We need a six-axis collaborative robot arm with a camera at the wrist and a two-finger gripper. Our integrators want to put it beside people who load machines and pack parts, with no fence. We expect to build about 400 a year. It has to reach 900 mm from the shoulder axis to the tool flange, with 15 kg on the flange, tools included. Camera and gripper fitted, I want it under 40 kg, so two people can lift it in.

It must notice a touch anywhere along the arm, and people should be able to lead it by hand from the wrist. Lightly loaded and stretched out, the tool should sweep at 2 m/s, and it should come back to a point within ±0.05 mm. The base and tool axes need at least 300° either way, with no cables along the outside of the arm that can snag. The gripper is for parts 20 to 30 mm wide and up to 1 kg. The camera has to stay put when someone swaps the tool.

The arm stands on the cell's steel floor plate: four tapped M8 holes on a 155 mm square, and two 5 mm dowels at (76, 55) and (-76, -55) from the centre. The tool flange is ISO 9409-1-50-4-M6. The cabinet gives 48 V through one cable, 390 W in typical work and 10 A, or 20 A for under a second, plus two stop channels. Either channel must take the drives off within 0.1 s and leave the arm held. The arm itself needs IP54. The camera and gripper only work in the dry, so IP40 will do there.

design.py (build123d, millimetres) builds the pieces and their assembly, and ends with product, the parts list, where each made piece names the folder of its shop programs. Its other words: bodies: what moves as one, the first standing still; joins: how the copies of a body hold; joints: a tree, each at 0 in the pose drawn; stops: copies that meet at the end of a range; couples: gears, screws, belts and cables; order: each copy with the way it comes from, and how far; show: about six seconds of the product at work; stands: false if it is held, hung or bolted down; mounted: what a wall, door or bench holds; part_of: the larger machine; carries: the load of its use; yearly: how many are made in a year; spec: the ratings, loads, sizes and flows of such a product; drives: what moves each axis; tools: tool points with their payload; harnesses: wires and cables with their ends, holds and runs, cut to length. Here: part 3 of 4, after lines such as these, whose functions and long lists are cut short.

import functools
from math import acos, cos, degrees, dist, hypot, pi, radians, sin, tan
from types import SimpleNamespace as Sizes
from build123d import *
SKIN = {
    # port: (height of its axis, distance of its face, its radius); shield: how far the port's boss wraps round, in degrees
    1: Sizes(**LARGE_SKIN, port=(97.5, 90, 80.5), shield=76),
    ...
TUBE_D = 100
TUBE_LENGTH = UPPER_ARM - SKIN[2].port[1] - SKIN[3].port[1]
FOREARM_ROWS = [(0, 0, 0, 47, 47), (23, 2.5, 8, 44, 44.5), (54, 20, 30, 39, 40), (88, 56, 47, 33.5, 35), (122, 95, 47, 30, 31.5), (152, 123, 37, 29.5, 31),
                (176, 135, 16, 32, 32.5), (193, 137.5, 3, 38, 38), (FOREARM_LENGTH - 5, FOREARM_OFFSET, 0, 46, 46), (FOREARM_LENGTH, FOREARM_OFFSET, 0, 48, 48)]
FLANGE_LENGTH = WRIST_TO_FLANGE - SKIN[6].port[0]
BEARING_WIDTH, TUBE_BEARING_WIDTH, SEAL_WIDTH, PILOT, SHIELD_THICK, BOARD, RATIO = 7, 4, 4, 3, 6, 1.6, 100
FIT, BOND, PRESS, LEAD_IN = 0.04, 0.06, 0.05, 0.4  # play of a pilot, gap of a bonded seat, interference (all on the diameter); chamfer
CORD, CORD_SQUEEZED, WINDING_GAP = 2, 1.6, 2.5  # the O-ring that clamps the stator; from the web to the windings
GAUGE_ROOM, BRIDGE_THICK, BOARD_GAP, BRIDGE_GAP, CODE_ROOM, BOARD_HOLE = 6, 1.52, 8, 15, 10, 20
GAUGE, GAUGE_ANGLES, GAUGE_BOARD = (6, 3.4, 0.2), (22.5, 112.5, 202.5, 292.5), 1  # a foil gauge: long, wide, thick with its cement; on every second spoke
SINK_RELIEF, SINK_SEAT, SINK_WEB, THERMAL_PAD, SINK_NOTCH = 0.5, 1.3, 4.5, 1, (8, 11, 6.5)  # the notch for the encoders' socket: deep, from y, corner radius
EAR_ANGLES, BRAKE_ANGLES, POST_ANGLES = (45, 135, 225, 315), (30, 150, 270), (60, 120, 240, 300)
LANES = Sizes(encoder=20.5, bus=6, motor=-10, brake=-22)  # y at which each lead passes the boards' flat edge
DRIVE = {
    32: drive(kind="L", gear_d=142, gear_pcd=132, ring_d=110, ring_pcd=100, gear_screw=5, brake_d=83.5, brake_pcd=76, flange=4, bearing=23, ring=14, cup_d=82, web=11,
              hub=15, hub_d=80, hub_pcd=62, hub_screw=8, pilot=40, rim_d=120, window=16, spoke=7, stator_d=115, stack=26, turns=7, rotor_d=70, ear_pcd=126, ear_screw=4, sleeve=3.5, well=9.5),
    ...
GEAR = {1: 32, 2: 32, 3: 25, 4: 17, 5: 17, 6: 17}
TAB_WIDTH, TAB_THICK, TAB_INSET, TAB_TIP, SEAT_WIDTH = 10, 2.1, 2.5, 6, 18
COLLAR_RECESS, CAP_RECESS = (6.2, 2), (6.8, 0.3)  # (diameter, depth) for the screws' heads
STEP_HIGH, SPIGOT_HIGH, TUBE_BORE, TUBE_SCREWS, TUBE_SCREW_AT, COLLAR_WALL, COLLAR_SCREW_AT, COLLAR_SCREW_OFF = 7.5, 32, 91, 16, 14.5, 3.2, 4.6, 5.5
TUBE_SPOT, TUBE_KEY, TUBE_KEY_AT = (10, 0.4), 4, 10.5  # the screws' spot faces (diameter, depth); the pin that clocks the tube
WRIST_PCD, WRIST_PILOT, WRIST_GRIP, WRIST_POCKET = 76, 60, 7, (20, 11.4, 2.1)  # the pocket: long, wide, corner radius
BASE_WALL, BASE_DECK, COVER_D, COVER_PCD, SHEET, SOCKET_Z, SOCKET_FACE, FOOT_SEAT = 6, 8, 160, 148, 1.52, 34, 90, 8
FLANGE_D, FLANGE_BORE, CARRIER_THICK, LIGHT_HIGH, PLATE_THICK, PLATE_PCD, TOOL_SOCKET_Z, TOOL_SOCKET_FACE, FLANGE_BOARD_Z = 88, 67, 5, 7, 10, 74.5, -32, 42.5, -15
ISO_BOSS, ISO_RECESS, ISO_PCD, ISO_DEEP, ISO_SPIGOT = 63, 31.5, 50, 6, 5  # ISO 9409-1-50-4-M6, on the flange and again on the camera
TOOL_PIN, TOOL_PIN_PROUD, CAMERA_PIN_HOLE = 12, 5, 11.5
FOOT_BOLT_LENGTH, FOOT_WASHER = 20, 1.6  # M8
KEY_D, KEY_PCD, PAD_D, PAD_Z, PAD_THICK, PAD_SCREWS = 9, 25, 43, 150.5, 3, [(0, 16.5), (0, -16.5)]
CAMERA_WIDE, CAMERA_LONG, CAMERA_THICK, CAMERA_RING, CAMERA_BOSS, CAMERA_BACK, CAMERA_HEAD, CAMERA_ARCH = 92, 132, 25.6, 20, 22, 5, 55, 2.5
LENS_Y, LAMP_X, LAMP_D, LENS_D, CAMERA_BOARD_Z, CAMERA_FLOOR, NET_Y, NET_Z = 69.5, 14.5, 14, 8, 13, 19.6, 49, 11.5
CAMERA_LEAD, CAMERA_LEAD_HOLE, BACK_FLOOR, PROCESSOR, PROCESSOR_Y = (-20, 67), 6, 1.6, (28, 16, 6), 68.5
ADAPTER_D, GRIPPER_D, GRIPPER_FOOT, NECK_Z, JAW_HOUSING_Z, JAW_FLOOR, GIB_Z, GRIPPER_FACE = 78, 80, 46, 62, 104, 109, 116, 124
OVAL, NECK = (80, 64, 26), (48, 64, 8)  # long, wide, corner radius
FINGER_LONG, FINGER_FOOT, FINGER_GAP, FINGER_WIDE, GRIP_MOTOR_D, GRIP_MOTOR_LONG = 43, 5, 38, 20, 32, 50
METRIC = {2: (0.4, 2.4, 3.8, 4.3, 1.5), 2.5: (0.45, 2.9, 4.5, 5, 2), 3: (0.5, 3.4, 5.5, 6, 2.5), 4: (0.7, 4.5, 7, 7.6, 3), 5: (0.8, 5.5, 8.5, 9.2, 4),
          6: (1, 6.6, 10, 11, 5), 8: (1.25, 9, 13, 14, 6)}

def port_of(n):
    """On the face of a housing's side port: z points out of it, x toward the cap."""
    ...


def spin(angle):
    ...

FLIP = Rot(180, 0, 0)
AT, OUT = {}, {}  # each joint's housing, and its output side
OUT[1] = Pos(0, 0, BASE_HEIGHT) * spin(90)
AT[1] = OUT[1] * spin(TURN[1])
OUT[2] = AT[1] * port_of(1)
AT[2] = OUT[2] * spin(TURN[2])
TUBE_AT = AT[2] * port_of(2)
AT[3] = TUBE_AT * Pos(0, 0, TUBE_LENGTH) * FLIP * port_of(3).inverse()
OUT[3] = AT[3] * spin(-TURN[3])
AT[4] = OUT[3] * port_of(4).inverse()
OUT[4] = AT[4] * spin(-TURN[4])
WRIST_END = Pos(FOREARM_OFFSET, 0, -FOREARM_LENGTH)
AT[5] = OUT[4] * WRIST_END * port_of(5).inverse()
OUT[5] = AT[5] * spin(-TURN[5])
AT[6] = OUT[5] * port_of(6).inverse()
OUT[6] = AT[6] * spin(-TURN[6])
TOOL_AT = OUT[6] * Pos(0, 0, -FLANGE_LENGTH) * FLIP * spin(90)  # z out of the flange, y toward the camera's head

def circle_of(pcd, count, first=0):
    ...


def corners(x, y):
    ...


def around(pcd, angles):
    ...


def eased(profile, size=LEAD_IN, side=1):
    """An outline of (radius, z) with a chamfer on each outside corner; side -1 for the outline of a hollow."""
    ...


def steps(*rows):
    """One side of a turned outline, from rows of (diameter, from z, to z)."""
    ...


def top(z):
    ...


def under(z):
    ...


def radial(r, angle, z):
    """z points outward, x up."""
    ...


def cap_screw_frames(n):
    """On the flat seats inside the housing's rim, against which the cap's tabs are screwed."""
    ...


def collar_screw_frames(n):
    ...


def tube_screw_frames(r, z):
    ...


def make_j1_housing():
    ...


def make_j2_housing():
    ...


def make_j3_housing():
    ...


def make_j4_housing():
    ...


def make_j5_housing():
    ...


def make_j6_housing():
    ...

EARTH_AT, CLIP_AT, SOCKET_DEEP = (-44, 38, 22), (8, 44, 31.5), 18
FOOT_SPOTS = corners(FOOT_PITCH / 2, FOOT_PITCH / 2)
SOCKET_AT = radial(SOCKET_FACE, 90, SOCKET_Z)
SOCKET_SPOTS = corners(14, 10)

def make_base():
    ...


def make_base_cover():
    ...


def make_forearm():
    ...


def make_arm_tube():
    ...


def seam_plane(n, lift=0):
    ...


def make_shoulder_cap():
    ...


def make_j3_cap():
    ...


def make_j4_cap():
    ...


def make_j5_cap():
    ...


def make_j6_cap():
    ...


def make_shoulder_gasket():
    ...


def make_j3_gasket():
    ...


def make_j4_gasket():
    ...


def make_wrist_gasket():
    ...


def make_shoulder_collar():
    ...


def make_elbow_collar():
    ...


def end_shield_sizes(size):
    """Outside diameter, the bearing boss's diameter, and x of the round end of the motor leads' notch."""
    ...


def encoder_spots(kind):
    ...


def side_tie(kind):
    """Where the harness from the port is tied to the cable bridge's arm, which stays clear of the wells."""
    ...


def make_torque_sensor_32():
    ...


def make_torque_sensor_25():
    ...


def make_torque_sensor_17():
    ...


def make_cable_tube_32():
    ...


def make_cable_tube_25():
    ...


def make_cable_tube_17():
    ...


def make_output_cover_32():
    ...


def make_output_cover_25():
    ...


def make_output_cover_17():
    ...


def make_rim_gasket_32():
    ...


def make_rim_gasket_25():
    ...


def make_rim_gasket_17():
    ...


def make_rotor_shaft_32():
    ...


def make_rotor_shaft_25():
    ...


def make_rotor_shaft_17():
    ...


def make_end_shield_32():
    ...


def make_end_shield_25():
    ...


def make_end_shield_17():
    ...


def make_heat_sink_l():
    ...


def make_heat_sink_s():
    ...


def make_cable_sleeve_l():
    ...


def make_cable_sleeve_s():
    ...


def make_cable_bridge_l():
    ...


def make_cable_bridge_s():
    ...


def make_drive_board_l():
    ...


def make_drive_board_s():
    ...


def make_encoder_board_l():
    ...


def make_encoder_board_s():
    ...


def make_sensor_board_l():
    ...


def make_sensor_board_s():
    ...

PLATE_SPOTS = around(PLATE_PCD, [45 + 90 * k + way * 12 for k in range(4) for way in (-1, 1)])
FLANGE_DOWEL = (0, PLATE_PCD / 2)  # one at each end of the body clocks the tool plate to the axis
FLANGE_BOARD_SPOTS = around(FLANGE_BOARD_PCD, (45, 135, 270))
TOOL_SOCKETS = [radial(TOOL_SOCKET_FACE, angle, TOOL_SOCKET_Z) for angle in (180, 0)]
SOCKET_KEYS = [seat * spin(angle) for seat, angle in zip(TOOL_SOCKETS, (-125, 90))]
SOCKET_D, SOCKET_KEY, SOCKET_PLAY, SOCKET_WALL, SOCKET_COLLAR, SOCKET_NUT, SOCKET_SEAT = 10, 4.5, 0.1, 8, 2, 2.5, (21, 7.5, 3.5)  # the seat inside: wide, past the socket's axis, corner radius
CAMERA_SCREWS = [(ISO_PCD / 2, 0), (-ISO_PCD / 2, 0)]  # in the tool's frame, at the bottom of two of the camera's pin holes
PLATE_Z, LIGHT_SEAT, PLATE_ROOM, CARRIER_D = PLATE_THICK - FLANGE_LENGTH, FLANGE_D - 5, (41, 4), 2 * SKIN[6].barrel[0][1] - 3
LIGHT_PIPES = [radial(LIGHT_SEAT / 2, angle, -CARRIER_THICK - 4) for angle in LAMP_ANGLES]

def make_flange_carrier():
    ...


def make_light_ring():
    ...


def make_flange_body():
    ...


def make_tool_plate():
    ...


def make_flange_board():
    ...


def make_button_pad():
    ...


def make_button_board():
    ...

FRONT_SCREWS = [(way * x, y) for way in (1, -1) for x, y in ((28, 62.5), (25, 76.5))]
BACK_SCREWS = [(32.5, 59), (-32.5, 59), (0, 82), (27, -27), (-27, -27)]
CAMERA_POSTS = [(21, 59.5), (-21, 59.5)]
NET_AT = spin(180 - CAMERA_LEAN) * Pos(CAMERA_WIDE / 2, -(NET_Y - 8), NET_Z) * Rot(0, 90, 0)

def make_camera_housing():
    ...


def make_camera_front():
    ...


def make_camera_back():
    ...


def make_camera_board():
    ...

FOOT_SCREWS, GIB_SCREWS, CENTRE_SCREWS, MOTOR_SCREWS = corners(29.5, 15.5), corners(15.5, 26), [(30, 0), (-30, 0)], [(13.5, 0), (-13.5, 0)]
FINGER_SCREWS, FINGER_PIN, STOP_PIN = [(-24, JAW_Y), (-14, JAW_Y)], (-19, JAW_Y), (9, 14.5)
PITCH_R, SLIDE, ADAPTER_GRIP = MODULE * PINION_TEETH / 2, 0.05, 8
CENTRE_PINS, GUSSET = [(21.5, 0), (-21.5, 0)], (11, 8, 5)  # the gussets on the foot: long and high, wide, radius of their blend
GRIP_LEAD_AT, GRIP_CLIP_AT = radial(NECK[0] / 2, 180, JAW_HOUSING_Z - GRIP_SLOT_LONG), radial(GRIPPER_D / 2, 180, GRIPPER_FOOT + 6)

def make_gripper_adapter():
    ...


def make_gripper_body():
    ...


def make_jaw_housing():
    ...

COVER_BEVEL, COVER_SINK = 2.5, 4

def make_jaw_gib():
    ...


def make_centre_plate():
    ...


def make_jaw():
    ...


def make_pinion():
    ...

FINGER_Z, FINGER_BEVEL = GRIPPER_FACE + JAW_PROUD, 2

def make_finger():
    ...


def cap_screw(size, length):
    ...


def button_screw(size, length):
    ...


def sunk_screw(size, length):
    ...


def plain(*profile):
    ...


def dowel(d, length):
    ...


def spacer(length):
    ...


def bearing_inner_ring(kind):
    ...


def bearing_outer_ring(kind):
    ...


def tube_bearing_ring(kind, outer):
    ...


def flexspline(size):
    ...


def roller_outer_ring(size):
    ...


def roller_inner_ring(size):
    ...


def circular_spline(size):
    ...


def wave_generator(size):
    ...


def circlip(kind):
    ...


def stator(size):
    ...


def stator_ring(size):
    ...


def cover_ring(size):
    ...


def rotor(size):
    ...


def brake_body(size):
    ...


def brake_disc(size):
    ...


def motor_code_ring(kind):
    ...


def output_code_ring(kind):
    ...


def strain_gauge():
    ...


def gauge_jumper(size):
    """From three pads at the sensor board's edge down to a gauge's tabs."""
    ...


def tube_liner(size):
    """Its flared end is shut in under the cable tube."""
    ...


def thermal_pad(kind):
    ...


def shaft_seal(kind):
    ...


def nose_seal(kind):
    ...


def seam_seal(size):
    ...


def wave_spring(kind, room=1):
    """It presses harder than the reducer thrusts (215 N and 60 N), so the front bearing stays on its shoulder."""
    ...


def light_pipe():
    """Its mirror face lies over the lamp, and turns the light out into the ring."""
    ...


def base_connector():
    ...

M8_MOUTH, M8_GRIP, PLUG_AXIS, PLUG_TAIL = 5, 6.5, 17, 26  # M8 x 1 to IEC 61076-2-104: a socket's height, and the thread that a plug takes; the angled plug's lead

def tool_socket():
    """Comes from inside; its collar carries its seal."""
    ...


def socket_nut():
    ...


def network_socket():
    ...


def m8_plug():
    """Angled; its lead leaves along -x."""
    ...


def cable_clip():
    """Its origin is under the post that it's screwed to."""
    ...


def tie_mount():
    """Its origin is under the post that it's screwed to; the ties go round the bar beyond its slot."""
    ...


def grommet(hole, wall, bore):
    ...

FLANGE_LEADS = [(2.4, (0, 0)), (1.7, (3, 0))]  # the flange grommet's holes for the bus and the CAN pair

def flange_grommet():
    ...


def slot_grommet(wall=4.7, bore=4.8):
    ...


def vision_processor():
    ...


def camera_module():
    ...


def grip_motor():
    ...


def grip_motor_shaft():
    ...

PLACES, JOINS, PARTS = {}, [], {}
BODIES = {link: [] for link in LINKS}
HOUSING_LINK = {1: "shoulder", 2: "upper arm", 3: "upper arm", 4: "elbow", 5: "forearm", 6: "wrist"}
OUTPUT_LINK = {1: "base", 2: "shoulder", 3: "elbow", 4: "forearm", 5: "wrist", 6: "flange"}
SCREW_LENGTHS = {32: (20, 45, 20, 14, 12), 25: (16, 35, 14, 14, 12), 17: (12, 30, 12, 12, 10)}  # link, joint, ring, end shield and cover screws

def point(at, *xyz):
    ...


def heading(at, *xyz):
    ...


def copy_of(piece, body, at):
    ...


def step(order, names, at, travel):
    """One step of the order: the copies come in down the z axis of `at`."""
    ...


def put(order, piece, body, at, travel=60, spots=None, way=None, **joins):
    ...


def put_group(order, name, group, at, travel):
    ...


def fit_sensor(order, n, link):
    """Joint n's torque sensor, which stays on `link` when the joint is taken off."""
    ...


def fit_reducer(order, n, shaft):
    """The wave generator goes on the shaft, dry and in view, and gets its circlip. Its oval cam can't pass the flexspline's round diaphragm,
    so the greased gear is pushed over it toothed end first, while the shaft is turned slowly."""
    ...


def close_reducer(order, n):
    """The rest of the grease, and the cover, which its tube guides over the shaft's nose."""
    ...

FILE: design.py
def joint_module(n):
    """The steps that build joint n on the bench, as a closed unit that is run in and tested before it goes on an arm."""
    size, at, fixed, output, turning, p = GEAR[n], AT[n], HOUSING_LINK[n], OUTPUT_LINK[n], f"J{n} rotor", PARTS[n]
    d, lengths, order = DRIVE[size], SCREW_LENGTHS[size], []
    kind, far = d.kind, 260
    p.housing = put(order, f"J{n} housing", fixed, at)
    put(order, f"Shaft seal {kind}", fixed, at * top(d.front_bearing - SEAL_WIDTH), far, press=p.housing)
    group = []
    shaft = put(group, f"Rotor shaft {size}", turning, at)
    p.rotor = put(group, f"Rotor {size}", turning, at, far, glue=shaft)
    races = []
    for z, way in ((d.front_bearing, at * FLIP), (d.rear_bearing, at)):
        inner = copy_of(f"Bearing inner ring {kind}", turning, at * top(z))
        races.append(copy_of(f"Bearing outer ring {kind}", fixed, at * top(z)))
        step(group, [inner, races[-1]], way, 80)
        JOINS.append([inner, shaft, "press"])
    put_group(order, f"J{n} rotor", group, at, far)  # with a thin sleeve over flats and groove, on a guide mandrel that holds it on centre until the end shield is on
    fit_reducer(order, n, shaft)
    p.stator = put(order, f"Stator {size}", fixed, at, far)  # in thermal paste; its seat guides it before the magnets pull
    put(order, "Dowel 3x10", fixed, at * Pos(*d.key_at, d.stack_top - 10), far)
    put(order, f"Stator ring {size}", fixed, at * top(d.stack_top + CORD_SQUEEZED / 2), far)
    put(order, f"Wave spring {kind}", fixed, at * top(d.rear_bearing + BEARING_WIDTH), far)
    put(order, f"End shield {size}", fixed, at, far, press=p.housing)  # a light drive fit, so that the rear bearing has no play to sit off centre in
    JOINS.append([races[0], p.housing, "glue"])
    put(order, f"Screw M{d.ear_screw}x{lengths[3]}", fixed, at * top(d.brake_z), far, around(d.ear_pcd, EAR_ANGLES))
    close_reducer(order, n)
    p.brake = copy_of(f"Brake {size}", fixed, at * top(d.brake_z))
    step(order, [p.brake, copy_of(f"Brake disc {size}", turning, at * top(d.brake_z))], at, far)
    put(order, f"Screw M3x{d.brake_h + 5}", fixed, at * top(d.brake_top), far, around(d.brake_pcd, BRAKE_ANGLES))
    put(order, f"Motor code ring {kind}", turning, at * top(d.brake_top), far, glue=shaft)
    put(order, f"Output code ring {kind}", output, at * top(d.brake_top), far, glue=p.tube)
    posts, sink_posts, sink_at, group = around(d.spacer_pcd, d.spacer_angles), around(d.post_pcd, POST_ANGLES), at * top(d.sink_z), []
    put(order, f"Spacer {d.brake_h + CODE_ROOM}", fixed, at * top(d.brake_z), far, sink_posts)
    p.sink = put(group, f"Heat sink {kind}", fixed, sink_at)
    outer, inner = (copy_of(f"Tube bearing {which} ring {kind}", body, sink_at * top(SINK_SEAT)) for which, body in (("outer", fixed), ("inner", output)))
    step(group, [outer, inner], at, 30)
    JOINS.extend([[outer, p.sink, "press"], [inner, p.tube, "press"]])
    p.encoder = put(group, f"Encoder board {kind}", fixed, at * top(d.encoder_z), 30, way=at * FLIP)
    put(group, "Screw M2.5x6", fixed, at * under(d.encoder_z), 30, [(x, -y) for x, y in encoder_spots(kind)])
    put(group, f"Thermal pad {kind}", fixed, sink_at, 30, glue=p.sink)
    put_group(order, f"J{n} heat sink", group, at, far)
    put(order, "Button screw " + {5: "M5x12", 3: "M3x10"}[d.post], fixed, sink_at * top(SINK_WEB), far, sink_posts)  # tightened once the tube has centred it
    p.board = put(order, f"Drive board {kind}", fixed, at * top(d.board_z), far)
    put(order, "Button screw M3x6", fixed, at * top(d.board_z + BOARD), far, posts[2:])
    put(order, f"Spacer {BRIDGE_GAP}", fixed, at * top(d.board_z + BOARD), far, posts[:2])
    p.bridge = put(order, f"Cable bridge {kind}", fixed, at * top(d.bridge_z), far)
    put(order, "Button screw M3x6", fixed, at * top(d.bridge_z + BRIDGE_THICK), far, posts[:2])
    return order


def build_joint(order, n, link):
    """Joint n goes whole on its torque sensor, and is screwed to the rim from under its cap, down the wells."""
    d, p = DRIVE[GEAR[n]], PARTS.setdefault(n, Sizes())
    fit_sensor(order, n, link)
    put_group(order, f"J{n} joint", joint_module(n), AT[n], 60)
    p.last = put(order, f"Screw M{d.gear_screw}x{SCREW_LENGTHS[GEAR[n]][1]}", OUTPUT_LINK[n], AT[n] * top(d.race_top), 200, around(d.gear_pcd, d.wells))
    return p.housing


def close_joint(order, n):
    at, body, group = AT[n], HOUSING_LINK[n], []
    lid = put(group, "Shoulder cap" if n < 3 else f"J{n} cap", body, at)
    for seat in cap_screw_frames(n):
        put(group, "Insert M3", body, at * seat * top(-0.1), 20, press=lid)  # knurled, and melted in hot
    put(group, {3: "J3 gasket", 4: "J4 gasket"}.get(n, "Shoulder gasket" if n < 3 else "Wrist gasket"), body, at * seam_plane(n).location, 150, way=at * FLIP, glue=lid)  # self-adhesive
    if n == 6:
        put(group, "Button pad", body, at * top(PAD_Z), 100, way=at * FLIP)
        put(group, "Button board", body, at * top(PAD_Z - BOARD), 100, way=at * FLIP)
        put(group, "Tapping screw", body, at * under(PAD_Z - BOARD), 100, PAD_SCREWS)
    put_group(order, f"J{n} cap", group, at, 150)
    for seat in cap_screw_frames(n):
        put(order, "Sunk screw M3x6", body, at * seat * top(TAB_INSET - CAP_RECESS[1] - 0.03), 20)


def tube_key(order, n):
    put(order, "Dowel 4x10", "upper arm", AT[n] * port_of(n) * radial(TUBE_D / 2 - 10.5, 0, TUBE_KEY_AT), 30, press=f"J{n} housing-1")


def tube_screws(order, z, travel):
    return [put(order, "Button screw M5x12", "upper arm", TUBE_AT * seat, travel) for seat in tube_screw_frames(TUBE_D / 2 - TUBE_SPOT[1], z)][-1]


ORDER = []
put(ORDER, "Base", "base", Location())
put(ORDER, "Base connector", "base", SOCKET_AT)
put(ORDER, "Screw M3x8", "base", SOCKET_AT * top(3), 60, SOCKET_SPOTS)
put(ORDER, "Earth screw", "base", Pos(*EARTH_AT) * under(-0.8))
build_joint(ORDER, 2, build_joint(ORDER, 1, "Base-1"))
put(ORDER, "Tie mount", "base", Pos(*CLIP_AT), way=FLIP)
put(ORDER, "Button screw M3x6", "base", Pos(*CLIP_AT) * under(-1.5))
close_joint(ORDER, 1)
tube_key(ORDER, 2)
put(ORDER, "Arm tube", "upper arm", TUBE_AT)
tube_screws(ORDER, TUBE_SCREW_AT, 40)

CHAIN = []  # built aside, from the flange inward
put(CHAIN, "Flange carrier", "flange", OUT[6])
build_joint(CHAIN, 5, build_joint(CHAIN, 6, "Flange carrier-1"))
put(CHAIN, "Dowel 3x10", "forearm", OUT[4] * WRIST_END * Pos(WRIST_PCD / 2, 0, -6), press="J5 housing-1")
put(CHAIN, "Forearm", "forearm", OUT[4])
for angle in range(8):
    seat = OUT[4] * WRIST_END * spin(22.5 + 45 * angle) * Pos(WRIST_PCD / 2, 0, WRIST_GRIP)
    CHAIN.append({"put": [copy_of("Screw M4x14", "forearm", seat)], "path": [[15 * v for v in heading(seat)], [90 * v for v in heading(seat, 1, 0, 0)]]})
build_joint(CHAIN, 3, build_joint(CHAIN, 4, "Forearm-1"))
tube_key(CHAIN, 3)
put_group(ORDER, "outer arm", CHAIN, TUBE_AT, 60)
ARM_JOINED = tube_screws(ORDER, TUBE_LENGTH - TUBE_SCREW_AT, 16)

FLANGE_WAY = OUT[6] * FLIP
FLANGE_BOARD_AT = OUT[6] * under(FLANGE_BOARD_Z)
put(ORDER, "Spacer 8", "flange", OUT[6] * under(-CARRIER_THICK - 2), 40, [(x, -y) for x, y in FLANGE_BOARD_SPOTS])
put(ORDER, "Light ring", "flange", OUT[6] * top(-CARRIER_THICK), way=FLANGE_WAY, glue="Flange carrier-1")
put(ORDER, "Dowel 3x10", "flange", OUT[6] * Pos(*FLANGE_DOWEL) * under(-0.5), 30, press="Flange carrier-1")
BODY_GROUP = []
put(BODY_GROUP, "Flange body", "flange", OUT[6])
put(BODY_GROUP, "Dowel 3x10", "flange", OUT[6] * Pos(*FLANGE_DOWEL) * under(PLATE_Z + 6), 30, press="Flange body-1")
for seat in LIGHT_PIPES:
    put(BODY_GROUP, "Light pipe", "flange", OUT[6] * seat, 20, glue="Flange body-1")
put_group(ORDER, "flange body", BODY_GROUP, FLANGE_WAY, 60)
put(ORDER, "Flange board", "flange", FLANGE_BOARD_AT, 40)
FLANGE_BOARD_HELD = put(ORDER, "Button screw M3x6", "flange", FLANGE_BOARD_AT * top(BOARD), 40, [(x, -y) for x, y in FLANGE_BOARD_SPOTS])
put(ORDER, "Flange grommet", "flange", FLANGE_BOARD_AT, 20, snap="Flange board-1")
PLUGS = [OUT[6] * key for key in SOCKET_KEYS]
for seat in PLUGS:
    ORDER.append({"put": [copy_of("Tool socket", "flange", seat)], "path": [[-17 * v for v in heading(seat)], [40 * v for v in heading(FLANGE_WAY)]]})
    put(ORDER, "Socket nut", "flange", seat, 14)
put(ORDER, "Tool plate", "flange", OUT[6], way=FLANGE_WAY)
put(ORDER, "Screw M4x50", "flange", OUT[6] * under(6 - FLANGE_LENGTH), 70, PLATE_SPOTS)
for number in range(2, 7):
    close_joint(ORDER, number)
for number, piece in ((2, "Shoulder collar"), (3, "Elbow collar")):
    for angle in (0, 180):
        seat = AT[number] * port_of(number) * spin(angle)
        put(ORDER, piece, "upper arm", seat, 90, way=seat * Rot(-90, 0, 0))
    for seat in collar_screw_frames(number):
        put(ORDER, "Button screw M3x8", "upper arm", AT[number] * port_of(number) * seat * top(-COLLAR_RECESS[1]), 12)

CAMERA, BACK = [], TOOL_AT * FLIP
put(CAMERA, "Camera housing", "flange", TOOL_AT)
put(CAMERA, "Tool pin", "flange", TOOL_AT * Pos(0, ISO_PCD / 2, -TOOL_PIN_PROUD), way=BACK, press="Camera housing-1")
put(CAMERA, "Spacer 5", "flange", TOOL_AT * under(CAMERA_FLOOR), 40, [(x, -y) for x, y in CAMERA_POSTS])
BOARD_GROUP = []
put(BOARD_GROUP, "Camera board", "flange", TOOL_AT * top(CAMERA_BOARD_Z))

put(BOARD_GROUP, "Camera module", "flange", TOOL_AT * Pos(0, LENS_Y, CAMERA_BOARD_Z + BOARD), solder="Camera board-1")
put(BOARD_GROUP, "Vision processor", "flange", TOOL_AT * Pos(0, PROCESSOR_Y) * under(CAMERA_BOARD_Z), solder="Camera board-1")
put_group(CAMERA, "camera board", BOARD_GROUP, BACK, 40)
put(CAMERA, "Button screw M3x5", "flange", TOOL_AT * under(CAMERA_BOARD_Z), 40, [(x, -y) for x, y in CAMERA_POSTS])
put(CAMERA, "Network socket", "flange", TOOL_AT * NET_AT, 20)
put(CAMERA, "Socket cap", "flange", TOOL_AT * NET_AT, 20)
BOARD_GROUP = []
put(BOARD_GROUP, "Camera back", "flange", TOOL_AT)
put(BOARD_GROUP, "Grommet", "flange", TOOL_AT * Pos(*CAMERA_LEAD), 20, snap="Camera back-1")
put_group(CAMERA, "camera back", BOARD_GROUP, BACK, 40)
put(CAMERA, "Screw M2x8", "flange", TOOL_AT * under(2), 20, [(x, -y) for x, y in BACK_SCREWS])
put(CAMERA, "Lamp lens", "flange", TOOL_AT * top(CAMERA_THICK - 1.5), 30, [(LAMP_X, LENS_Y), (-LAMP_X, LENS_Y)], glue="Camera housing-1")
put(CAMERA, "Camera front", "flange", TOOL_AT * top(CAMERA_THICK - 1.5))
put(CAMERA, "Screw M2x5", "flange", TOOL_AT * top(CAMERA_THICK - 0.5), 20, FRONT_SCREWS)
put_group(ORDER, "camera", CAMERA, TOOL_AT, 60)
put(ORDER, "Screw M3x16", "flange", TOOL_AT * top(CAMERA_BOSS - CAMERA_PIN_HOLE), 40, CAMERA_SCREWS)  # they keep the camera in place while tools are changed
ADAPTER = []
put(ADAPTER, "Gripper adapter", "flange", TOOL_AT)
put(ADAPTER, "Tool pin", "flange", TOOL_AT * Pos(0, ISO_PCD / 2, CAMERA_BOSS - TOOL_PIN_PROUD), way=BACK, press="Gripper adapter-1")
put_group(ORDER, "adapter", ADAPTER, TOOL_AT, 60)
put(ORDER, "Screw M6x40", "flange", TOOL_AT * top(CAMERA_BOSS + ADAPTER_GRIP), 70, circle_of(ISO_PCD, 4, 45))
put(ORDER, "Gripper body", "flange", TOOL_AT)
put(ORDER, "Screw M5x20", "flange", TOOL_AT * top(NECK_Z - 3), 70, FOOT_SCREWS)
HEAD = []
put(HEAD, "Jaw housing", "flange", TOOL_AT)
put(HEAD, "Dowel 3x8", "flange", TOOL_AT * top(JAW_HOUSING_Z), 30, corners(*STOP_PIN)[::2], press="Jaw housing-1")
put(HEAD, "Dowel 3x10", "flange", TOOL_AT * top(GIB_Z - 6), 30, CENTRE_PINS, press="Jaw housing-1")
step(HEAD, [copy_of("Gripper motor", "flange", TOOL_AT), copy_of("Gripper motor shaft", "pinion", TOOL_AT)], BACK, 40)
put(HEAD, "Screw M3x10", "flange", TOOL_AT * top(GIB_Z - 7), 30, MOTOR_SCREWS)
put(HEAD, "Pinion", "pinion", TOOL_AT, 30, press="Gripper motor shaft-1")
for body, angle in (("left jaw", 0), ("right jaw", 180)):
    put(HEAD, "Jaw", body, TOOL_AT * spin(angle), 30)
put(HEAD, "Centre plate", "flange", TOOL_AT)
put(HEAD, "Screw M4x14", "flange", TOOL_AT * top(GRIPPER_FACE - COVER_SINK), 30, CENTRE_SCREWS)
put_group(ORDER, "gripper head", HEAD, TOOL_AT, 60)
put(ORDER, "Gripper grommet", "flange", TOOL_AT * GRIP_LEAD_AT, 20, snap="Gripper body-1")
for angle in (0, 180):
    put(ORDER, "Jaw gib", "flange", TOOL_AT * spin(angle))
put(ORDER, "Screw M4x25", "flange", TOOL_AT * top(GRIPPER_FACE - COVER_SINK), 40, GIB_SCREWS)
for body, angle in (("left jaw", 0), ("right jaw", 180)):
    put(ORDER, "Dowel 2.5x8", body, TOOL_AT * spin(angle) * Pos(*FINGER_PIN, FINGER_Z - 4), 20, press=BODIES[body][0])
    put(ORDER, "Finger", body, TOOL_AT * spin(angle))
    put(ORDER, "Screw M3x10", body, TOOL_AT * spin(angle) * top(FINGER_Z + FINGER_FOOT), 50, FINGER_SCREWS)
for seat in PLUGS:
    put(ORDER, "Tool plug", "flange", seat, 14)
GRIP_CLIP = TOOL_AT * GRIP_CLIP_AT * top(1.5) * spin(90)
put(ORDER, "Cable clip", "flange", GRIP_CLIP, 20)
put(ORDER, "Button screw M3x6", "flange", GRIP_CLIP, 20)
put(ORDER, "Base cover", "base", under(4))
put(ORDER, "Button screw M3x6", "base", under(4 - SHEET), 30, circle_of(COVER_PCD, 4, 45))
for x, y in FOOT_SPOTS:
    for piece, z in (("Foot washer", FOOT_SEAT), ("Foot bolt", FOOT_SEAT + FOOT_WASHER)):
        ORDER.append({"put": [copy_of(piece, "base", Pos(x, y, z))], "path": [[0, 0, 32], [3 * x, 3 * y, 0]]})


# ---------------------------------------------------------------- wiring
# Supply: 48 V extra-low voltage, 10 A (20 A for under a second), through the base connector and the bus harnesses, from drive board to drive board.
# The controller keeps the arm's power within that: top speed and rated torque don't come together. Its 10 A breaker and the braking resistor are in the cabinet.
# The wrist's thinner bus wires, each brake and each board's logic have fuses of their own.
# Each drive board makes 12 V (gate drivers), 5 V (encoders) and 3.3 V (logic); the camera board makes 5 V (0.4 A).
# The flange board makes 24 V, which it can switch off: 3 A, fused at 1.5 A a tool socket, outputs included; each output limits itself to 0.5 A.
# STO_A and STO_B come from the two contacts of the cabinet's stop circuit: either one, opened, closes the brakes at once and takes the torque off within 70 ms, each by a path of its own.
# RELEASE comes from a hold-to-run key on the cabinet, whose second contact feeds STO_B: with both the controller can let a chosen brake go, to free a person, while STO_A keeps the torque off.
# Each joint: motor on its drive board's J3 (three half bridges), brake on J4 (switched at both ends, held at half voltage), both encoders on J5 (BiSS), torque sensor on J6 (I2C).
# The sensor board's memory keeps the sensor's calibration and the axis's count of turns; without power the brake holds the axis.
# Keys: J7 of the last drive board. Camera and gripper: the two tool sockets, J2 and J3 of the flange board.
# The camera evaluates what it sees itself: the flange triggers it and reads its result as serial data. Its capped network socket serves to teach it.
MOTOR_LEADS = {32: ("AWG14 silicone", 22), 25: ("AWG16 silicone", 14), 17: ("AWG20 silicone", 6.5)}  # amps at the rated torque; 30, 18 and 7.5 at the peak
BUS_AMPS = {1: 10, 2: 9, 3: 7, 4: 5, 5: 4, 6: 3, 7: 1.8}
POWER_NETS = "+48V +48V GND GND".split()
STOP_NETS = "STO_A RELEASE STO_B".split()  # no short between neighbouring pins joins the two channels
CAN_NETS = "CANH CANL".split()
ENCODER_NETS = "+5V GND ANGLE_CLOCK ANGLE_DATA".split()
SENSOR_NETS = "+3V3 GND SCL SDA".split()
KEY_NETS = "+3V3 GND KEYS".split()
NET_NETS = "TX_P RX_P RX_N TX_N".split()
COLOURS = "red black white yellow green blue grey violet".split()
CAN_LANE, SENSOR_LANE, TIE_DROP = (-2.2, 2), (-1.8, 5), 5  # where CAN pair and torque lead lie beside the bus; how far under a cable bridge they are tied to its tongue
CAN_DRIFT = {2: (-1, -6), 3: (-2, -4), 5: (6, 1.5), 6: (5.5, -2)}  # across the hollow shaft, so that the pair leaves it without crossing the bus
HARNESSES = []
CUT_LENGTHS = {  # between the ends and holds of each harness, in turn
    **{f"J{n} {name}": lengths for n, motor, sensor in zip(SKIN, (64, 64, 68, 88, 88, 88), (170, 170, 150, 125, 125, 125))
       for name, lengths in (("motor", [motor]), ("brake", [44]), ("encoders", [23]), ("torque", [2, sensor, 27]))},
    "Bus to J1": [29, 250, 46, 47, 53], "Bus to J2": [43, 47, 280, 46, 47], "Bus to J3": [43, 47, 440, 43, 47], "Bus to J4": [46, 47, 228, 43, 45], "Bus to J5": [46, 47, 485, 43, 45],
    "Bus to J6": [46, 47, 222, 43, 45], "Bus to the flange": [46, 147, 50],
    "CAN to J1": [29, 254, 35], "CAN to J2": [35, 280, 35], "CAN to J3": [35, 440, 35], "CAN to J4": [35, 222, 26], "CAN to J5": [35, 485, 26], "CAN to J6": [35, 220, 26],
    "CAN to the flange": [35, 147, 43],
    "Tool socket A": [25], "Tool socket B": [26], "Keys": [95], "Camera network": [15], "Camera": [60, 45], "Gripper": [120, 49],
}


def tool_nets(port):
    return [net.format(port) for net in "IN_{}1 OUT_{}1 OUT_{}2 OUT_{}3 +24V_{} IN_{}3 IN_{}2 GND".split()]


def harness(name, after, ends, runs, holds=None, cover=None, **conductors):
    lengths, cut = iter(CUT_LENGTHS[name]), []
    for run in runs:
        cut.append([item for stop in run[:-1] for item in ([stop, next(lengths)] if isinstance(stop, str) else [stop])] + run[-1:])
    HARNESSES.append({"name": name, "after": after, "ends": ends, "holds": holds or {}, "runs": [{"via": run, "cover": cover} for run in cut] if cover else cut, **conductors})


def plug(board, ref, **more):
    return {"board": board, "ref": ref, **more}


def lead(copy, at, xyz, out, row, pitch, by="lead"):
    return {"on": copy, "by": by, "at": point(at, *xyz), "out": heading(at, *out), "row": heading(at, *row), "pitch": pitch}


def socket_leads(copy, at, z, pcd, count):
    return {"on": copy, "by": "lead", "at": point(at, 0, 0, z), "out": heading(at, 0, 0, -1), "pins": {str(k): point(at, x, y, z) for k, (x, y) in enumerate(circle_of(pcd, count), 1)}}


def tie(copy, at, *xyz):
    return {"tie": copy, "at": point(at, *xyz), "along": heading(at)}


def base_tie(above):
    return {"mount": {"tie": "Tie mount-1", "at": point(Location(), 0, CLIP_AT[1], CLIP_AT[2] + above), "along": [0, 1, 0], "after": "Tie mount-1"}}


def way(at, *points):
    return [point(at, *p) for p in points]


def pin_to_pin(nets, size, amps):
    return [[net, f"a.{k}", f"b.{k}", f"{size} {colour}", amps] for k, (net, colour) in enumerate(zip(nets, COLOURS), 1)]


def bus_wires(n):
    """Those that feed joint n, or the flange as the seventh, which needs no stop lines. Every plug is small enough to pass the hollow shafts on the finished harness."""
    size, feed = "AWG20" if n < 5 else "AWG22" if n < 7 else "AWG24", "+48V" if n < 5 else "+48V_ONWARD>+48V"
    kinds = {"+48V": (feed, "red"), "GND": ("GND", "black")}
    power = [[kinds[net][0], f"a.{k}", f"b.{k}", f"{size} PTFE flex {kinds[net][1]}", BUS_AMPS[n] / 2] for k, net in enumerate(POWER_NETS, 1)]
    stop = [[net, f"a_stop.{k}" if n > 1 else f"a.{k + len(power)}", f"b_stop.{k}", f"AWG26 PTFE flex {colour}", 0.01] for k, (net, colour) in enumerate(zip(STOP_NETS, COLOURS[5:]), 1)]
    return power + stop * (n < 7)


def can_wires(first=1):
    return [[net, f"a.{first + k}", f"b.{k + 1}", f"AWG28 PTFE flex {colour}", 0.05] for k, (net, colour) in enumerate(zip(CAN_NETS, COLOURS[3:]))]


def bus_end(n, plugs, hold, tied, trunk, lane=(0, 0)):
    """Plugs on joint n's board, each with a loop to the tie on its bridge, and the way on from there."""
    d, at = DRIVE[GEAR[n]], AT[n] * Pos(*lane)
    return Sizes(ends={name: plug(PARTS[n].board, ref, keyed="by its length") for name, ref, _ in plugs}, hold={hold: tie(PARTS[n].bridge, at, *tied, d.bridge_z - TIE_DROP)},
                 loops=[[name, point(AT[n], x, y, d.bridge_z + z), hold] for name, _, (x, y, z) in plugs], trunk=[hold, *way(at, *trunk)])


def on_axis(n, end):
    """Down the hollow shaft: the bus, and beside it the CAN pair."""
    plugs, entry = [(end, "J1", (-11, 0, 15)), (end + "_stop", "J8", (-10, -5, 9))], (0, 0, DRIVE[GEAR[n]].brake_top)
    return (bus_end(n, plugs[:1] if n == 6 else plugs, f"axis{n}", (0, 0), [entry, (0, 0, -4)]),
            bus_end(n, [(end, "J10", (-10, 5, 6))], f"axis{n}", (0, 0), [entry, (*CAN_DRIFT.get(n, (0, 0)), -4)], CAN_LANE))


def to_port(n, end):
    """Down beside the motor and out of the port: the bus, and beside it the CAN pair."""
    d, (high, reach, _) = DRIVE[GEAR[n]], SKIN[n].port
    (x, y), large = side_tie(d.kind), d.kind == "L"
    beside = [(d.sleeve_r + 6, 3, d.brake_z + 2)] if high < d.brake_z else []
    plugs = [(end, "J2", (x - 9, y - 5, 14)), (end + "_stop", "J9", (x - 10, y + 6, 9) if large else (x - 10, y - 1, 10))]
    course = f"side{n}", (x, y), [(x + 1, y - 2, d.sink_z + 6), *beside, (reach - 10, 0, high + 2)]
    return bus_end(n, plugs, *course), bus_end(n, [(end, "J11", (x - 12, y + 1, 5) if large else (x - 7, y + 1, 2))], *course, CAN_LANE)


def bus(n, after, nears, fars, between=()):
    for name, near, far, cover, wires in zip(("Bus", "CAN"), nears, fars, ("ties" if n == 3 else None, "twisted"), (bus_wires(n), can_wires())):
        harness(f"{name} to J{n}", after, near.ends | far.ends, [*near.loops, [*near.trunk, *between, *far.trunk[::-1]], *far.loops], near.hold | far.hold, cover, wires=wires)


def joint_leads(n):
    d, p, at = DRIVE[GEAR[n]], PARTS[n], AT[n]
    flat, deck, large = d.board_flat, d.board_z + BOARD, d.kind == "L"
    winding = lead(p.stator, at, (end_shield_sizes(GEAR[n])[2] - 2, LANES.motor, d.sleeve_top - 1), (0.4, 0, 1), (0, 1, 0), 3.8 if large else 2.1)
    loop_up = [(flat + 16, LANES.motor, d.sink_z), (flat + 17, LANES.motor, deck)] if large else [(flat + 7, LANES.motor, d.sink_z), (flat + 7, LANES.motor, deck + 16), (flat, LANES.motor, deck + 25)]
    harness(f"J{n} motor", p.stator, {"a": winding, "b": plug(p.board, "J3", after=p.board)}, [["a", *way(at, *loop_up), "b"]],
            wires=pin_to_pin("UVW", *MOTOR_LEADS[GEAR[n]]))
    x = ((d.brake_d / 2) ** 2 - LANES.brake ** 2) ** 0.5
    coil = lead(p.brake, at, (x, LANES.brake, d.brake_top - 7), (x, LANES.brake, 0), (-LANES.brake, x, 0), 1)
    harness(f"J{n} brake", p.board, {"a": coil, "b": plug(p.board, "J4")}, [["a", point(at, flat + 8, LANES.brake, d.sink_z + 4), "b"]], wires=pin_to_pin(["BRAKE_HIGH", "BRAKE_LOW"], "AWG26 PTFE", 0.25))
    harness(f"J{n} encoders", p.board, {"a": plug(p.encoder, "J1"), "b": plug(p.board, "J5", keyed="by its length")}, [["a", point(at, flat + 10, LANES.encoder, d.sink_z + 7), "b"]],
            wires=pin_to_pin(ENCODER_NETS, "AWG28 PTFE", 0.12))
    edge, lane = -d.tube_d / 2 - 2.8, at * Pos(*SENSOR_LANE)
    harness(f"J{n} torque", p.gauge, {"a": plug(p.gauge, "J1"), "b": plug(p.board, "J6", after=p.last, keyed="by its length")},
            [["a", "board", point(at, -4.5, 1, d.hub + 10), point(lane, -1, -1, d.brake_top), "tongue", point(at, -4, 10, d.bridge_z + 3), "b"]],
            {"board": {"tie": p.gauge, "at": point(at, edge, 0, d.hub + GAUGE_BOARD + 1.4), "along": heading(at, 1, 0, 0)},  # the two ties keep all twist off the crimps
             "tongue": tie(p.bridge, lane, 0, 0, d.bridge_z - TIE_DROP) | {"after": p.last}}, wires=pin_to_pin(SENSOR_NETS, "AWG30 PTFE flex", 0.01))


for number in SKIN:
    joint_leads(number)

(FIRST, FIRST_CAN), (LAST, LAST_CAN), INLET = on_axis(1, "b"), on_axis(6, "a"), ("Base connector-1", SOCKET_AT, -SOCKET_DEEP, 9, 10)
harness("Bus to J1", PARTS[1].last, {"a": socket_leads(*INLET), **FIRST.ends, "earth": lead("Earth screw-1", Location(), EARTH_AT, (1, 0.3, 0), (0, 0, -1), 1, "ring M4")},
        [["a", "mount", point(Location(), 0, 14, SOCKET_Z - 6), *FIRST.trunk[::-1]], *FIRST.loops, ["a", "earth"]],
        FIRST.hold | base_tie(2),
        wires=bus_wires(1) + [["PE", "a.10", "earth.1", "AWG18 silicone green-yellow"]])
harness("CAN to J1", PARTS[1].last, {"a": socket_leads(*INLET), **FIRST_CAN.ends}, [["a", "mount", point(Location(), -2, 14, SOCKET_Z - 10), *FIRST_CAN.trunk[::-1]], *FIRST_CAN.loops],
        FIRST_CAN.hold | base_tie(-2.4), "twisted", wires=can_wires(8))
bus(2, PARTS[2].last, to_port(1, "a"), on_axis(2, "b"))
bus(3, ARM_JOINED, to_port(2, "a"), to_port(3, "b"), way(TUBE_AT, (0, 15, TUBE_LENGTH / 2)))
bus(4, PARTS[3].last, on_axis(3, "a"), to_port(4, "b"))
bus(5, PARTS[4].last, on_axis(4, "a"), to_port(5, "b"), [point(OUT[4], offset, 0, -along) for along, offset, *_ in FOREARM_ROWS[1:8]])
bus(6, PARTS[5].last, on_axis(5, "a"), to_port(6, "b"))
for name, last, ref, (_, (x, y)), loop_over, cover, wires in (("Bus", LAST, "J1", FLANGE_LEADS[0], [(0, 0, 17), (-2, -10, 28)], None, bus_wires(7)),
                                                              ("CAN", LAST_CAN, "J4", FLANGE_LEADS[1], [(5, -10, 19)], "twisted", can_wires())):
    harness(f"{name} to the flange", FLANGE_BOARD_HELD, {**last.ends, "b": plug("Flange board-1", ref)}, [*last.loops, [*last.trunk, "grommet", *way(FLANGE_BOARD_AT, *loop_over), "b"]],
            last.hold | {"grommet": {"by": "Flange grommet-1", "at": point(FLANGE_BOARD_AT, x, y, BOARD / 2), "along": heading(FLANGE_BOARD_AT), "after": "Flange grommet-1"}}, cover, wires=wires)
for number, (seat, port) in enumerate(zip(TOOL_SOCKETS, "AB"), 1):
    harness(f"Tool socket {port}", "Tool socket-2", {"a": socket_leads(f"Tool socket-{number}", OUT[6] * seat, -SOCKET_WALL - SOCKET_COLLAR, 3.5, 8), "b": plug("Flange board-1", f"J{number + 1}", fitted_in_place=True, keyed="by its length")},
            [["a", point(OUT[6] * seat, -2, 0, -22), "b"]], wires=[[*wire[:4], 1.5 if wire[0].startswith(("+24V", "GND")) else 0.1] for wire in pin_to_pin(tool_nets(port), "AWG26 PTFE", 0)])
harness("Keys", PARTS[6].last, {"a": plug("Button board-1", "J1"), "b": plug(PARTS[6].board, "J7")}, [["a", *way(AT[6], (-8, 14, 146), (-26, 18, 137), (-27, 27, 129), (-15, 31, 138)), "b"]],
        wires=pin_to_pin(KEY_NETS, "AWG30 PTFE", 0.01))
harness("Camera network", "Network socket-1", {"a": socket_leads("Network socket-1", TOOL_AT * NET_AT, -9, 2.5, 4), "b": plug("Camera board-1", "J2", fitted_in_place=True)}, [["a", "b"]],
        wires=pin_to_pin(NET_NETS, "AWG28 PTFE", 0.02))
CAMERA_PLUG, GRIPPER_PLUG = ({"on": f"Tool socket-{k}", "drawn": f"Tool plug-{k}", "by": "M8 8", "at": point(seat, -PLUG_TAIL, 0, PLUG_AXIS), "out": heading(seat, -1, 0, 0)}
                             for k, seat in enumerate(PLUGS, 1))
harness("Camera", "Tool plug-1", {"a": CAMERA_PLUG, "b": plug("Camera board-1", "J1", after="Socket cap-1", fitted_in_place=True)},  # long enough inside to plug in before the back shuts
        [["a", *way(TOOL_AT, (-36, 61, -33), (-28, 65, -17)), "grommet", *way(TOOL_AT, (-17, 60, 7), (-5, 57, 6), (4, 52, 9)), "b"]],
        {"grommet": {"by": "Grommet-1", "at": point(TOOL_AT, *CAMERA_LEAD, BACK_FLOOR / 2), "along": heading(TOOL_AT)}}, "shrink",
        wires=[[net, f"a.{pin}", f"b.{k}", f"AWG28 PTFE {colour}", amps] for k, (net, pin, colour, amps) in enumerate(
            [("+24V_A>+24V", 5, "brown", 0.2), ("GND", 8, "blue", 0.2), ("OUT_A1>TRIGGER", 2, "white", 0.01), ("IN_A1>RESULT", 1, "black", 0.01)], 1)])
harness("Gripper", "Gripper body-1",  # the lead drops into the body's open slot as the head comes down
        {"a": GRIPPER_PLUG | {"after": "Tool plug-2"}, "b": lead("Gripper motor-1", TOOL_AT * GRIP_LEAD_AT, (0, 0, (GRIP_MOTOR_D - NECK[0]) / 2), (0, 0, 1), (0, 1, 0), 0.5)},
        [["a", *way(TOOL_AT, (-49, -48, -17), (-52, -22, 8), (-47, -10, 30)), "clip", point(TOOL_AT, -39, -4, 74), "b"]],
        {"clip": {"by": "Cable clip-1", "at": point(GRIP_CLIP, -CLIP_AT[0], 0, SOCKET_Z - CLIP_AT[2]), "along": heading(TOOL_AT), "after": "Cable clip-1"}},
        cables=[{"kind": "5x0.14 cable", "d": 4.6, "from": "a", "to": "b", "cores": [[net, pin, str(k), colour, amps] for k, (net, pin, colour, amps) in enumerate(
            [("+24V_B", "5", "brown", 0.7), ("GND", "8", "blue", 0.7), ("OUT_B1", "2", "white", 0.01), ("OUT_B2", "3", "black", 0.01), ("IN_B1", "1", "grey", 0.01)], 1)]}])


def copies(piece, shape):
    return [place * shape for place in PLACES[piece]]


if __name__ == "__main__":
    assembly = Compound(children=[
        *copies("J1 housing", make_j1_housing()),  # J1 housing
        *copies("J2 housing", make_j2_housing()),  # J2 housing
        *copies("J3 housing", make_j3_housing()),  # J3 housing
        *copies("J4 housing", make_j4_housing()),  # J4 housing
        *copies("J5 housing", make_j5_housing()),  # J5 housing
        *copies("J6 housing", make_j6_housing()),  # J6 housing
        *copies("Forearm", make_forearm()),  # Forearm
        *copies("Base", make_base()),  # Base
        *copies("Shoulder cap", make_shoulder_cap()),  # Shoulder cap
        *copies("J3 cap", make_j3_cap()),  # J3 cap
        *copies("J4 cap", make_j4_cap()),  # J4 cap
        *copies("J5 cap", make_j5_cap()),  # J5 cap
        *copies("J6 cap", make_j6_cap()),  # J6 cap
        *copies("Shoulder collar", make_shoulder_collar()),  # Shoulder collar
        *copies("Elbow collar", make_elbow_collar()),  # Elbow collar
        *copies("Shoulder gasket", make_shoulder_gasket()),  # Shoulder gasket
        *copies("J3 gasket", make_j3_gasket()),  # J3 gasket
        *copies("J4 gasket", make_j4_gasket()),  # J4 gasket
        *copies("Wrist gasket", make_wrist_gasket()),  # Wrist gasket
        *copies("Button pad", make_button_pad()),  # Button pad
        *copies("Arm tube", make_arm_tube()),  # Arm tube
        *copies("Flange carrier", make_flange_carrier()),  # Flange carrier
        *copies("Flange body", make_flange_body()),  # Flange body
        *copies("Tool plate", make_tool_plate()),  # Tool plate
        *copies("Camera housing", make_camera_housing()),  # Camera housing
        *copies("Gripper adapter", make_gripper_adapter()),  # Gripper adapter
        *copies("Finger", make_finger()),  # Finger
        *copies("Gripper body", make_gripper_body()),  # Gripper body
        *copies("Jaw housing", make_jaw_housing()),  # Jaw housing
        *copies("Jaw gib", make_jaw_gib()),  # Jaw gib
        *copies("Centre plate", make_centre_plate()),  # Centre plate
        *copies("Torque sensor 32", make_torque_sensor_32()),  # Torque sensor 32
        *copies("Torque sensor 25", make_torque_sensor_25()),  # Torque sensor 25
        *copies("Torque sensor 17", make_torque_sensor_17()),  # Torque sensor 17
        *copies("Cable tube 32", make_cable_tube_32()),  # Cable tube 32
        *copies("Cable tube 25", make_cable_tube_25()),  # Cable tube 25
        *copies("Cable tube 17", make_cable_tube_17()),  # Cable tube 17
        *copies("End shield 32", make_end_shield_32()),  # End shield 32
        *copies("End shield 25", make_end_shield_25()),  # End shield 25
        *copies("End shield 17", make_end_shield_17()),  # End shield 17
        *copies("Rotor shaft 32", make_rotor_shaft_32()),  # Rotor shaft 32
        *copies("Rotor shaft 25", make_rotor_shaft_25()),  # Rotor shaft 25
        *copies("Rotor shaft 17", make_rotor_shaft_17()),  # Rotor shaft 17
        *copies("Pinion", make_pinion()),  # Pinion
        *copies("Jaw", make_jaw()),  # Jaw
        *copies("Output cover 32", make_output_cover_32()),  # Output cover 32
        *copies("Output cover 25", make_output_cover_25()),  # Output cover 25
        *copies("Output cover 17", make_output_cover_17()),  # Output cover 17
        *copies("Rim gasket 32", make_rim_gasket_32()),  # Rim gasket 32
        *copies("Rim gasket 25", make_rim_gasket_25()),  # Rim gasket 25
        *copies("Rim gasket 17", make_rim_gasket_17()),  # Rim gasket 17
        *copies("Base cover", make_base_cover()),  # Base cover
        *copies("Camera back", make_camera_back()),  # Camera back
        *copies("Cable bridge L", make_cable_bridge_l()),  # Cable bridge L
        *copies("Cable bridge S", make_cable_bridge_s()),  # Cable bridge S
        *copies("Heat sink L", make_heat_sink_l()),  # Heat sink L
        *copies("Heat sink S", make_heat_sink_s()),  # Heat sink S
        *copies("Cable sleeve L", make_cable_sleeve_l()),  # Cable sleeve L
        *copies("Cable sleeve S", make_cable_sleeve_s()),  # Cable sleeve S
        *copies("Drive board L", make_drive_board_l()),  # Drive board L
        *copies("Drive board S", make_drive_board_s()),  # Drive board S
        *copies("Encoder board L", make_encoder_board_l()),  # Encoder board L
        *copies("Encoder board S", make_encoder_board_s()),  # Encoder board S
        *copies("Sensor board L", make_sensor_board_l()),  # Sensor board L
        *copies("Sensor board S", make_sensor_board_s()),  # Sensor board S
        *copies("Flange board", make_flange_board()),  # Flange board
        *copies("Button board", make_button_board()),  # Button board
        *copies("Camera board", make_camera_board()),  # Camera board
        *copies("Light ring", make_light_ring()),  # Light ring
        *copies("Camera front", make_camera_front()),  # Camera front
        *copies("Flexspline 32", flexspline(32)),  # Flexspline 32
        *copies("Wave generator 32", wave_generator(32)),  # Wave generator 32
        *copies("Output bearing outer ring 32", roller_outer_ring(32)),  # Output bearing outer ring 32
        *copies("Output bearing inner ring 32", roller_inner_ring(32)),  # Output bearing inner ring 32
        *copies("Circular spline 32", circular_spline(32)),  # Circular spline 32
        *copies("Stator 32", stator(32)),  # Stator 32
        *copies("Rotor 32", rotor(32)),  # Rotor 32
        *copies("Brake 32", brake_body(32)),  # Brake 32
        *copies("Brake disc 32", brake_disc(32)),  # Brake disc 32
        *copies("Seam seal 32", seam_seal(32)),  # Seam seal 32
        *copies("Stator ring 32", stator_ring(32)),  # Stator ring 32
        *copies("Cover ring 32", cover_ring(32)),  # Cover ring 32
        *copies("Tube liner 32", tube_liner(32)),  # Tube liner 32
        *copies("Gauge jumper 32", gauge_jumper(32)),  # Gauge jumper 32
        *copies("Flexspline 25", flexspline(25)),  # Flexspline 25
        *copies("Wave generator 25", wave_generator(25)),  # Wave generator 25
        *copies("Output bearing outer ring 25", roller_outer_ring(25)),  # Output bearing outer ring 25
        *copies("Output bearing inner ring 25", roller_inner_ring(25)),  # Output bearing inner ring 25
        *copies("Circular spline 25", circular_spline(25)),  # Circular spline 25
        *copies("Stator 25", stator(25)),  # Stator 25
        *copies("Rotor 25", rotor(25)),  # Rotor 25
        *copies("Brake 25", brake_body(25)),  # Brake 25
        *copies("Brake disc 25", brake_disc(25)),  # Brake disc 25
        *copies("Seam seal 25", seam_seal(25)),  # Seam seal 25
        *copies("Stator ring 25", stator_ring(25)),  # Stator ring 25
        *copies("Cover ring 25", cover_ring(25)),  # Cover ring 25
        *copies("Tube liner 25", tube_liner(25)),  # Tube liner 25
        *copies("Gauge jumper 25", gauge_jumper(25)),  # Gauge jumper 25
        *copies("Flexspline 17", flexspline(17)),  # Flexspline 17
        *copies("Wave generator 17", wave_generator(17)),  # Wave generator 17
        *copies("Output bearing outer ring 17", roller_outer_ring(17)),  # Output bearing outer ring 17
        *copies("Output bearing inner ring 17", roller_inner_ring(17)),  # Output bearing inner ring 17
        *copies("Circular spline 17", circular_spline(17)),  # Circular spline 17
        *copies("Stator 17", stator(17)),  # Stator 17
        *copies("Rotor 17", rotor(17)),  # Rotor 17
        *copies("Brake 17", brake_body(17)),  # Brake 17
        *copies("Brake disc 17", brake_disc(17)),  # Brake disc 17
        *copies("Seam seal 17", seam_seal(17)),  # Seam seal 17
        *copies("Stator ring 17", stator_ring(17)),  # Stator ring 17
        *copies("Cover ring 17", cover_ring(17)),  # Cover ring 17
        *copies("Tube liner 17", tube_liner(17)),  # Tube liner 17
        *copies("Gauge jumper 17", gauge_jumper(17)),  # Gauge jumper 17
        *copies("Bearing inner ring L", bearing_inner_ring("L")),  # Bearing inner ring L
        *copies("Bearing outer ring L", bearing_outer_ring("L")),  # Bearing outer ring L
        *copies("Shaft seal L", shaft_seal("L")),  # Shaft seal L
        *copies("Wave spring L", wave_spring("L")),  # Wave spring L
        *copies("Motor code ring L", motor_code_ring("L")),  # Motor code ring L
        *copies("Output code ring L", output_code_ring("L")),  # Output code ring L
        *copies("Nose seal L", nose_seal("L")),  # Nose seal L
        *copies("Tube bearing inner ring L", tube_bearing_ring("L", outer=False)),  # Tube bearing inner ring L
        *copies("Tube bearing outer ring L", tube_bearing_ring("L", outer=True)),  # Tube bearing outer ring L
        *copies("Circlip L", circlip("L")),  # Circlip L
        *copies("Thermal pad L", thermal_pad("L")),  # Thermal pad L
        *copies("Bearing inner ring S", bearing_inner_ring("S")),  # Bearing inner ring S
        *copies("Bearing outer ring S", bearing_outer_ring("S")),  # Bearing outer ring S
        *copies("Shaft seal S", shaft_seal("S")),  # Shaft seal S
        *copies("Wave spring S", wave_spring("S")),  # Wave spring S
        *copies("Motor code ring S", motor_code_ring("S")),  # Motor code ring S
        *copies("Output code ring S", output_code_ring("S")),  # Output code ring S
        *copies("Nose seal S", nose_seal("S")),  # Nose seal S
        *copies("Tube bearing inner ring S", tube_bearing_ring("S", outer=False)),  # Tube bearing inner ring S
        *copies("Tube bearing outer ring S", tube_bearing_ring("S", outer=True)),  # Tube bearing outer ring S
        *copies("Circlip S", circlip("S")),  # Circlip S
        *copies("Thermal pad S", thermal_pad("S")),  # Thermal pad S
        *copies("Strain gauge", strain_gauge()),  # Strain gauge
        *copies("Screw M3x8", cap_screw(3, 8)),  # Screw M3x8
        *copies("Dowel 3x10", dowel(3, 10)),  # Dowel 3x10
        *copies("Screw M8x20", cap_screw(8, 20)),  # Screw M8x20
        *copies("Screw M2.5x6", cap_screw(2.5, 6)),  # Screw M2.5x6
        *copies("Screw M5x45", cap_screw(5, 45)),  # Screw M5x45
        *copies("Screw M5x20", cap_screw(5, 20)),  # Screw M5x20
        *copies("Screw M4x14", cap_screw(4, 14)),  # Screw M4x14
        *copies("Screw M3x25", cap_screw(3, 25)),  # Screw M3x25
        *copies("Spacer 30", spacer(30)),  # Spacer 30
        *copies("Spacer 8", spacer(8)),  # Spacer 8
        *copies("Button screw M3x6", button_screw(3, 6)),  # Button screw M3x6
        *copies("Spacer 15", spacer(15)),  # Spacer 15
        *copies("Sunk screw M3x6", sunk_screw(3, 6)),  # Sunk screw M3x6

        *copies("Button screw M5x12", button_screw(5, 12)),  # Button screw M5x12
        *copies("Screw M5x12", cap_screw(5, 12)),  # Screw M5x12
        *copies("Screw M3x12", cap_screw(3, 12)),  # Screw M3x12
        *copies("Screw M3x20", cap_screw(3, 20)),  # Screw M3x20
        *copies("Spacer 25", spacer(25)),  # Spacer 25
        *copies("Screw M6x16", cap_screw(6, 16)),  # Screw M6x16
        *copies("Screw M4x35", cap_screw(4, 35)),  # Screw M4x35
        *copies("Screw M3x30", cap_screw(3, 30)),  # Screw M3x30
        *copies("Screw M2.5x10", cap_screw(2.5, 10)),  # Screw M2.5x10
        *copies("Screw M3x16", cap_screw(3, 16)),  # Screw M3x16
        *copies("Screw M4x50", cap_screw(4, 50)),  # Screw M4x50
        *copies("Button screw M3x8", button_screw(3, 8)),  # Button screw M3x8
        *copies("Spacer 5", spacer(5)),  # Spacer 5
        *copies("Button screw M3x5", button_screw(3, 5)),  # Button screw M3x5
        *copies("Screw M2x5", cap_screw(2, 5)),  # Screw M2x5
        *copies("Screw M2x8", cap_screw(2, 8)),  # Screw M2x8
        *copies("Screw M6x40", cap_screw(6, 40)),  # Screw M6x40
        *copies("Button screw M3x10", button_screw(3, 10)),  # Button screw M3x10
        *copies("Dowel 4x10", dowel(4, 10)),  # Dowel 4x10
        *copies("Dowel 3x8", dowel(3, 8)),  # Dowel 3x8
        *copies("Screw M3x10", cap_screw(3, 10)),  # Screw M3x10
        *copies("Screw M4x25", cap_screw(4, 25)),  # Screw M4x25
        *copies("Dowel 2.5x8", dowel(2.5, 8)),  # Dowel 2.5x8
        *copies("Earth screw", cap_screw(4, 8)),  # Earth screw
        *copies("Foot bolt", cap_screw(8, FOOT_BOLT_LENGTH)),  # Foot bolt
        *copies("Foot washer", plain(*steps((16, 0, FOOT_WASHER), (8.4, FOOT_WASHER, 0)))),  # Foot washer
        *copies("Tool pin", dowel(6, TOOL_PIN)),  # Tool pin
        *copies("Insert M3", plain(*steps((4, -3, 0), (3, 0, -3)))),  # Insert M3
        *copies("Tapping screw", plain((0, -6.5), *steps((2.2, -6.5, 0), (4, 0, 1.6)), (0, 1.6))),  # Tapping screw
        *copies("Cable clip", cable_clip()),  # Cable clip
        *copies("Tie mount", tie_mount()),  # Tie mount
        *copies("Grommet", grommet(CAMERA_LEAD_HOLE, BACK_FLOOR, 2.6)),  # Grommet
        *copies("Flange grommet", flange_grommet()),  # Flange grommet
        *copies("Gripper grommet", slot_grommet()),  # Gripper grommet
        *copies("Light pipe", light_pipe()),  # Light pipe
        *copies("Base connector", base_connector()),  # Base connector
        *copies("Tool socket", tool_socket()),  # Tool socket
        *copies("Socket nut", socket_nut()),  # Socket nut
        *copies("Network socket", network_socket()),  # Network socket
        *copies("Tool plug", m8_plug()),  # Tool plug
        *copies("Socket cap", plain(*eased([(0, 2 + M8_GRIP), *steps((8, 2 + M8_GRIP, 4.5), (10, 4.5, 10)), (0, 10)]))),  # Socket cap
        *copies("Camera module", camera_module()),  # Camera module
        *copies("Vision processor", vision_processor()),  # Vision processor
        *copies("Lamp lens", plain((0, -7), (2.5, -7), *steps((LAMP_D - BOND, -2.5, 0)), (2.5, 0), (2, -1), (0, -1))),  # Lamp lens
        *copies("Gripper motor", grip_motor()),  # Gripper motor
        *copies("Gripper motor shaft", grip_motor_shaft()),  # Gripper motor shaft
    ])


# ---------------------------------------------------------------- product
def made(name, material, finish):
    return {name: {"folder": name.lower().replace(" ", "_"), "material": material, "finish": finish}}


def thread(size, at, z0, z1, male=False, pitch=None):
    return {"male": male, "d": size, "pitch": pitch or METRIC[size][0], "from": [*at, z0], "to": [*at, z1]}


def unit(name, material, finish, grams, *threads):
    return {"bought": name, "material": material, "finish": finish, "grams": grams, **({"threads": list(threads)} if threads else {})}


CAST, BAR, STEEL, WHITE, SILVER, BLACK = "aluminium A356", "aluminium 6061-T6", "alloy steel 42CrMo4", "#f4f5f6", "anodised aluminium", "#17181a anodised aluminium"
PIECES = {}
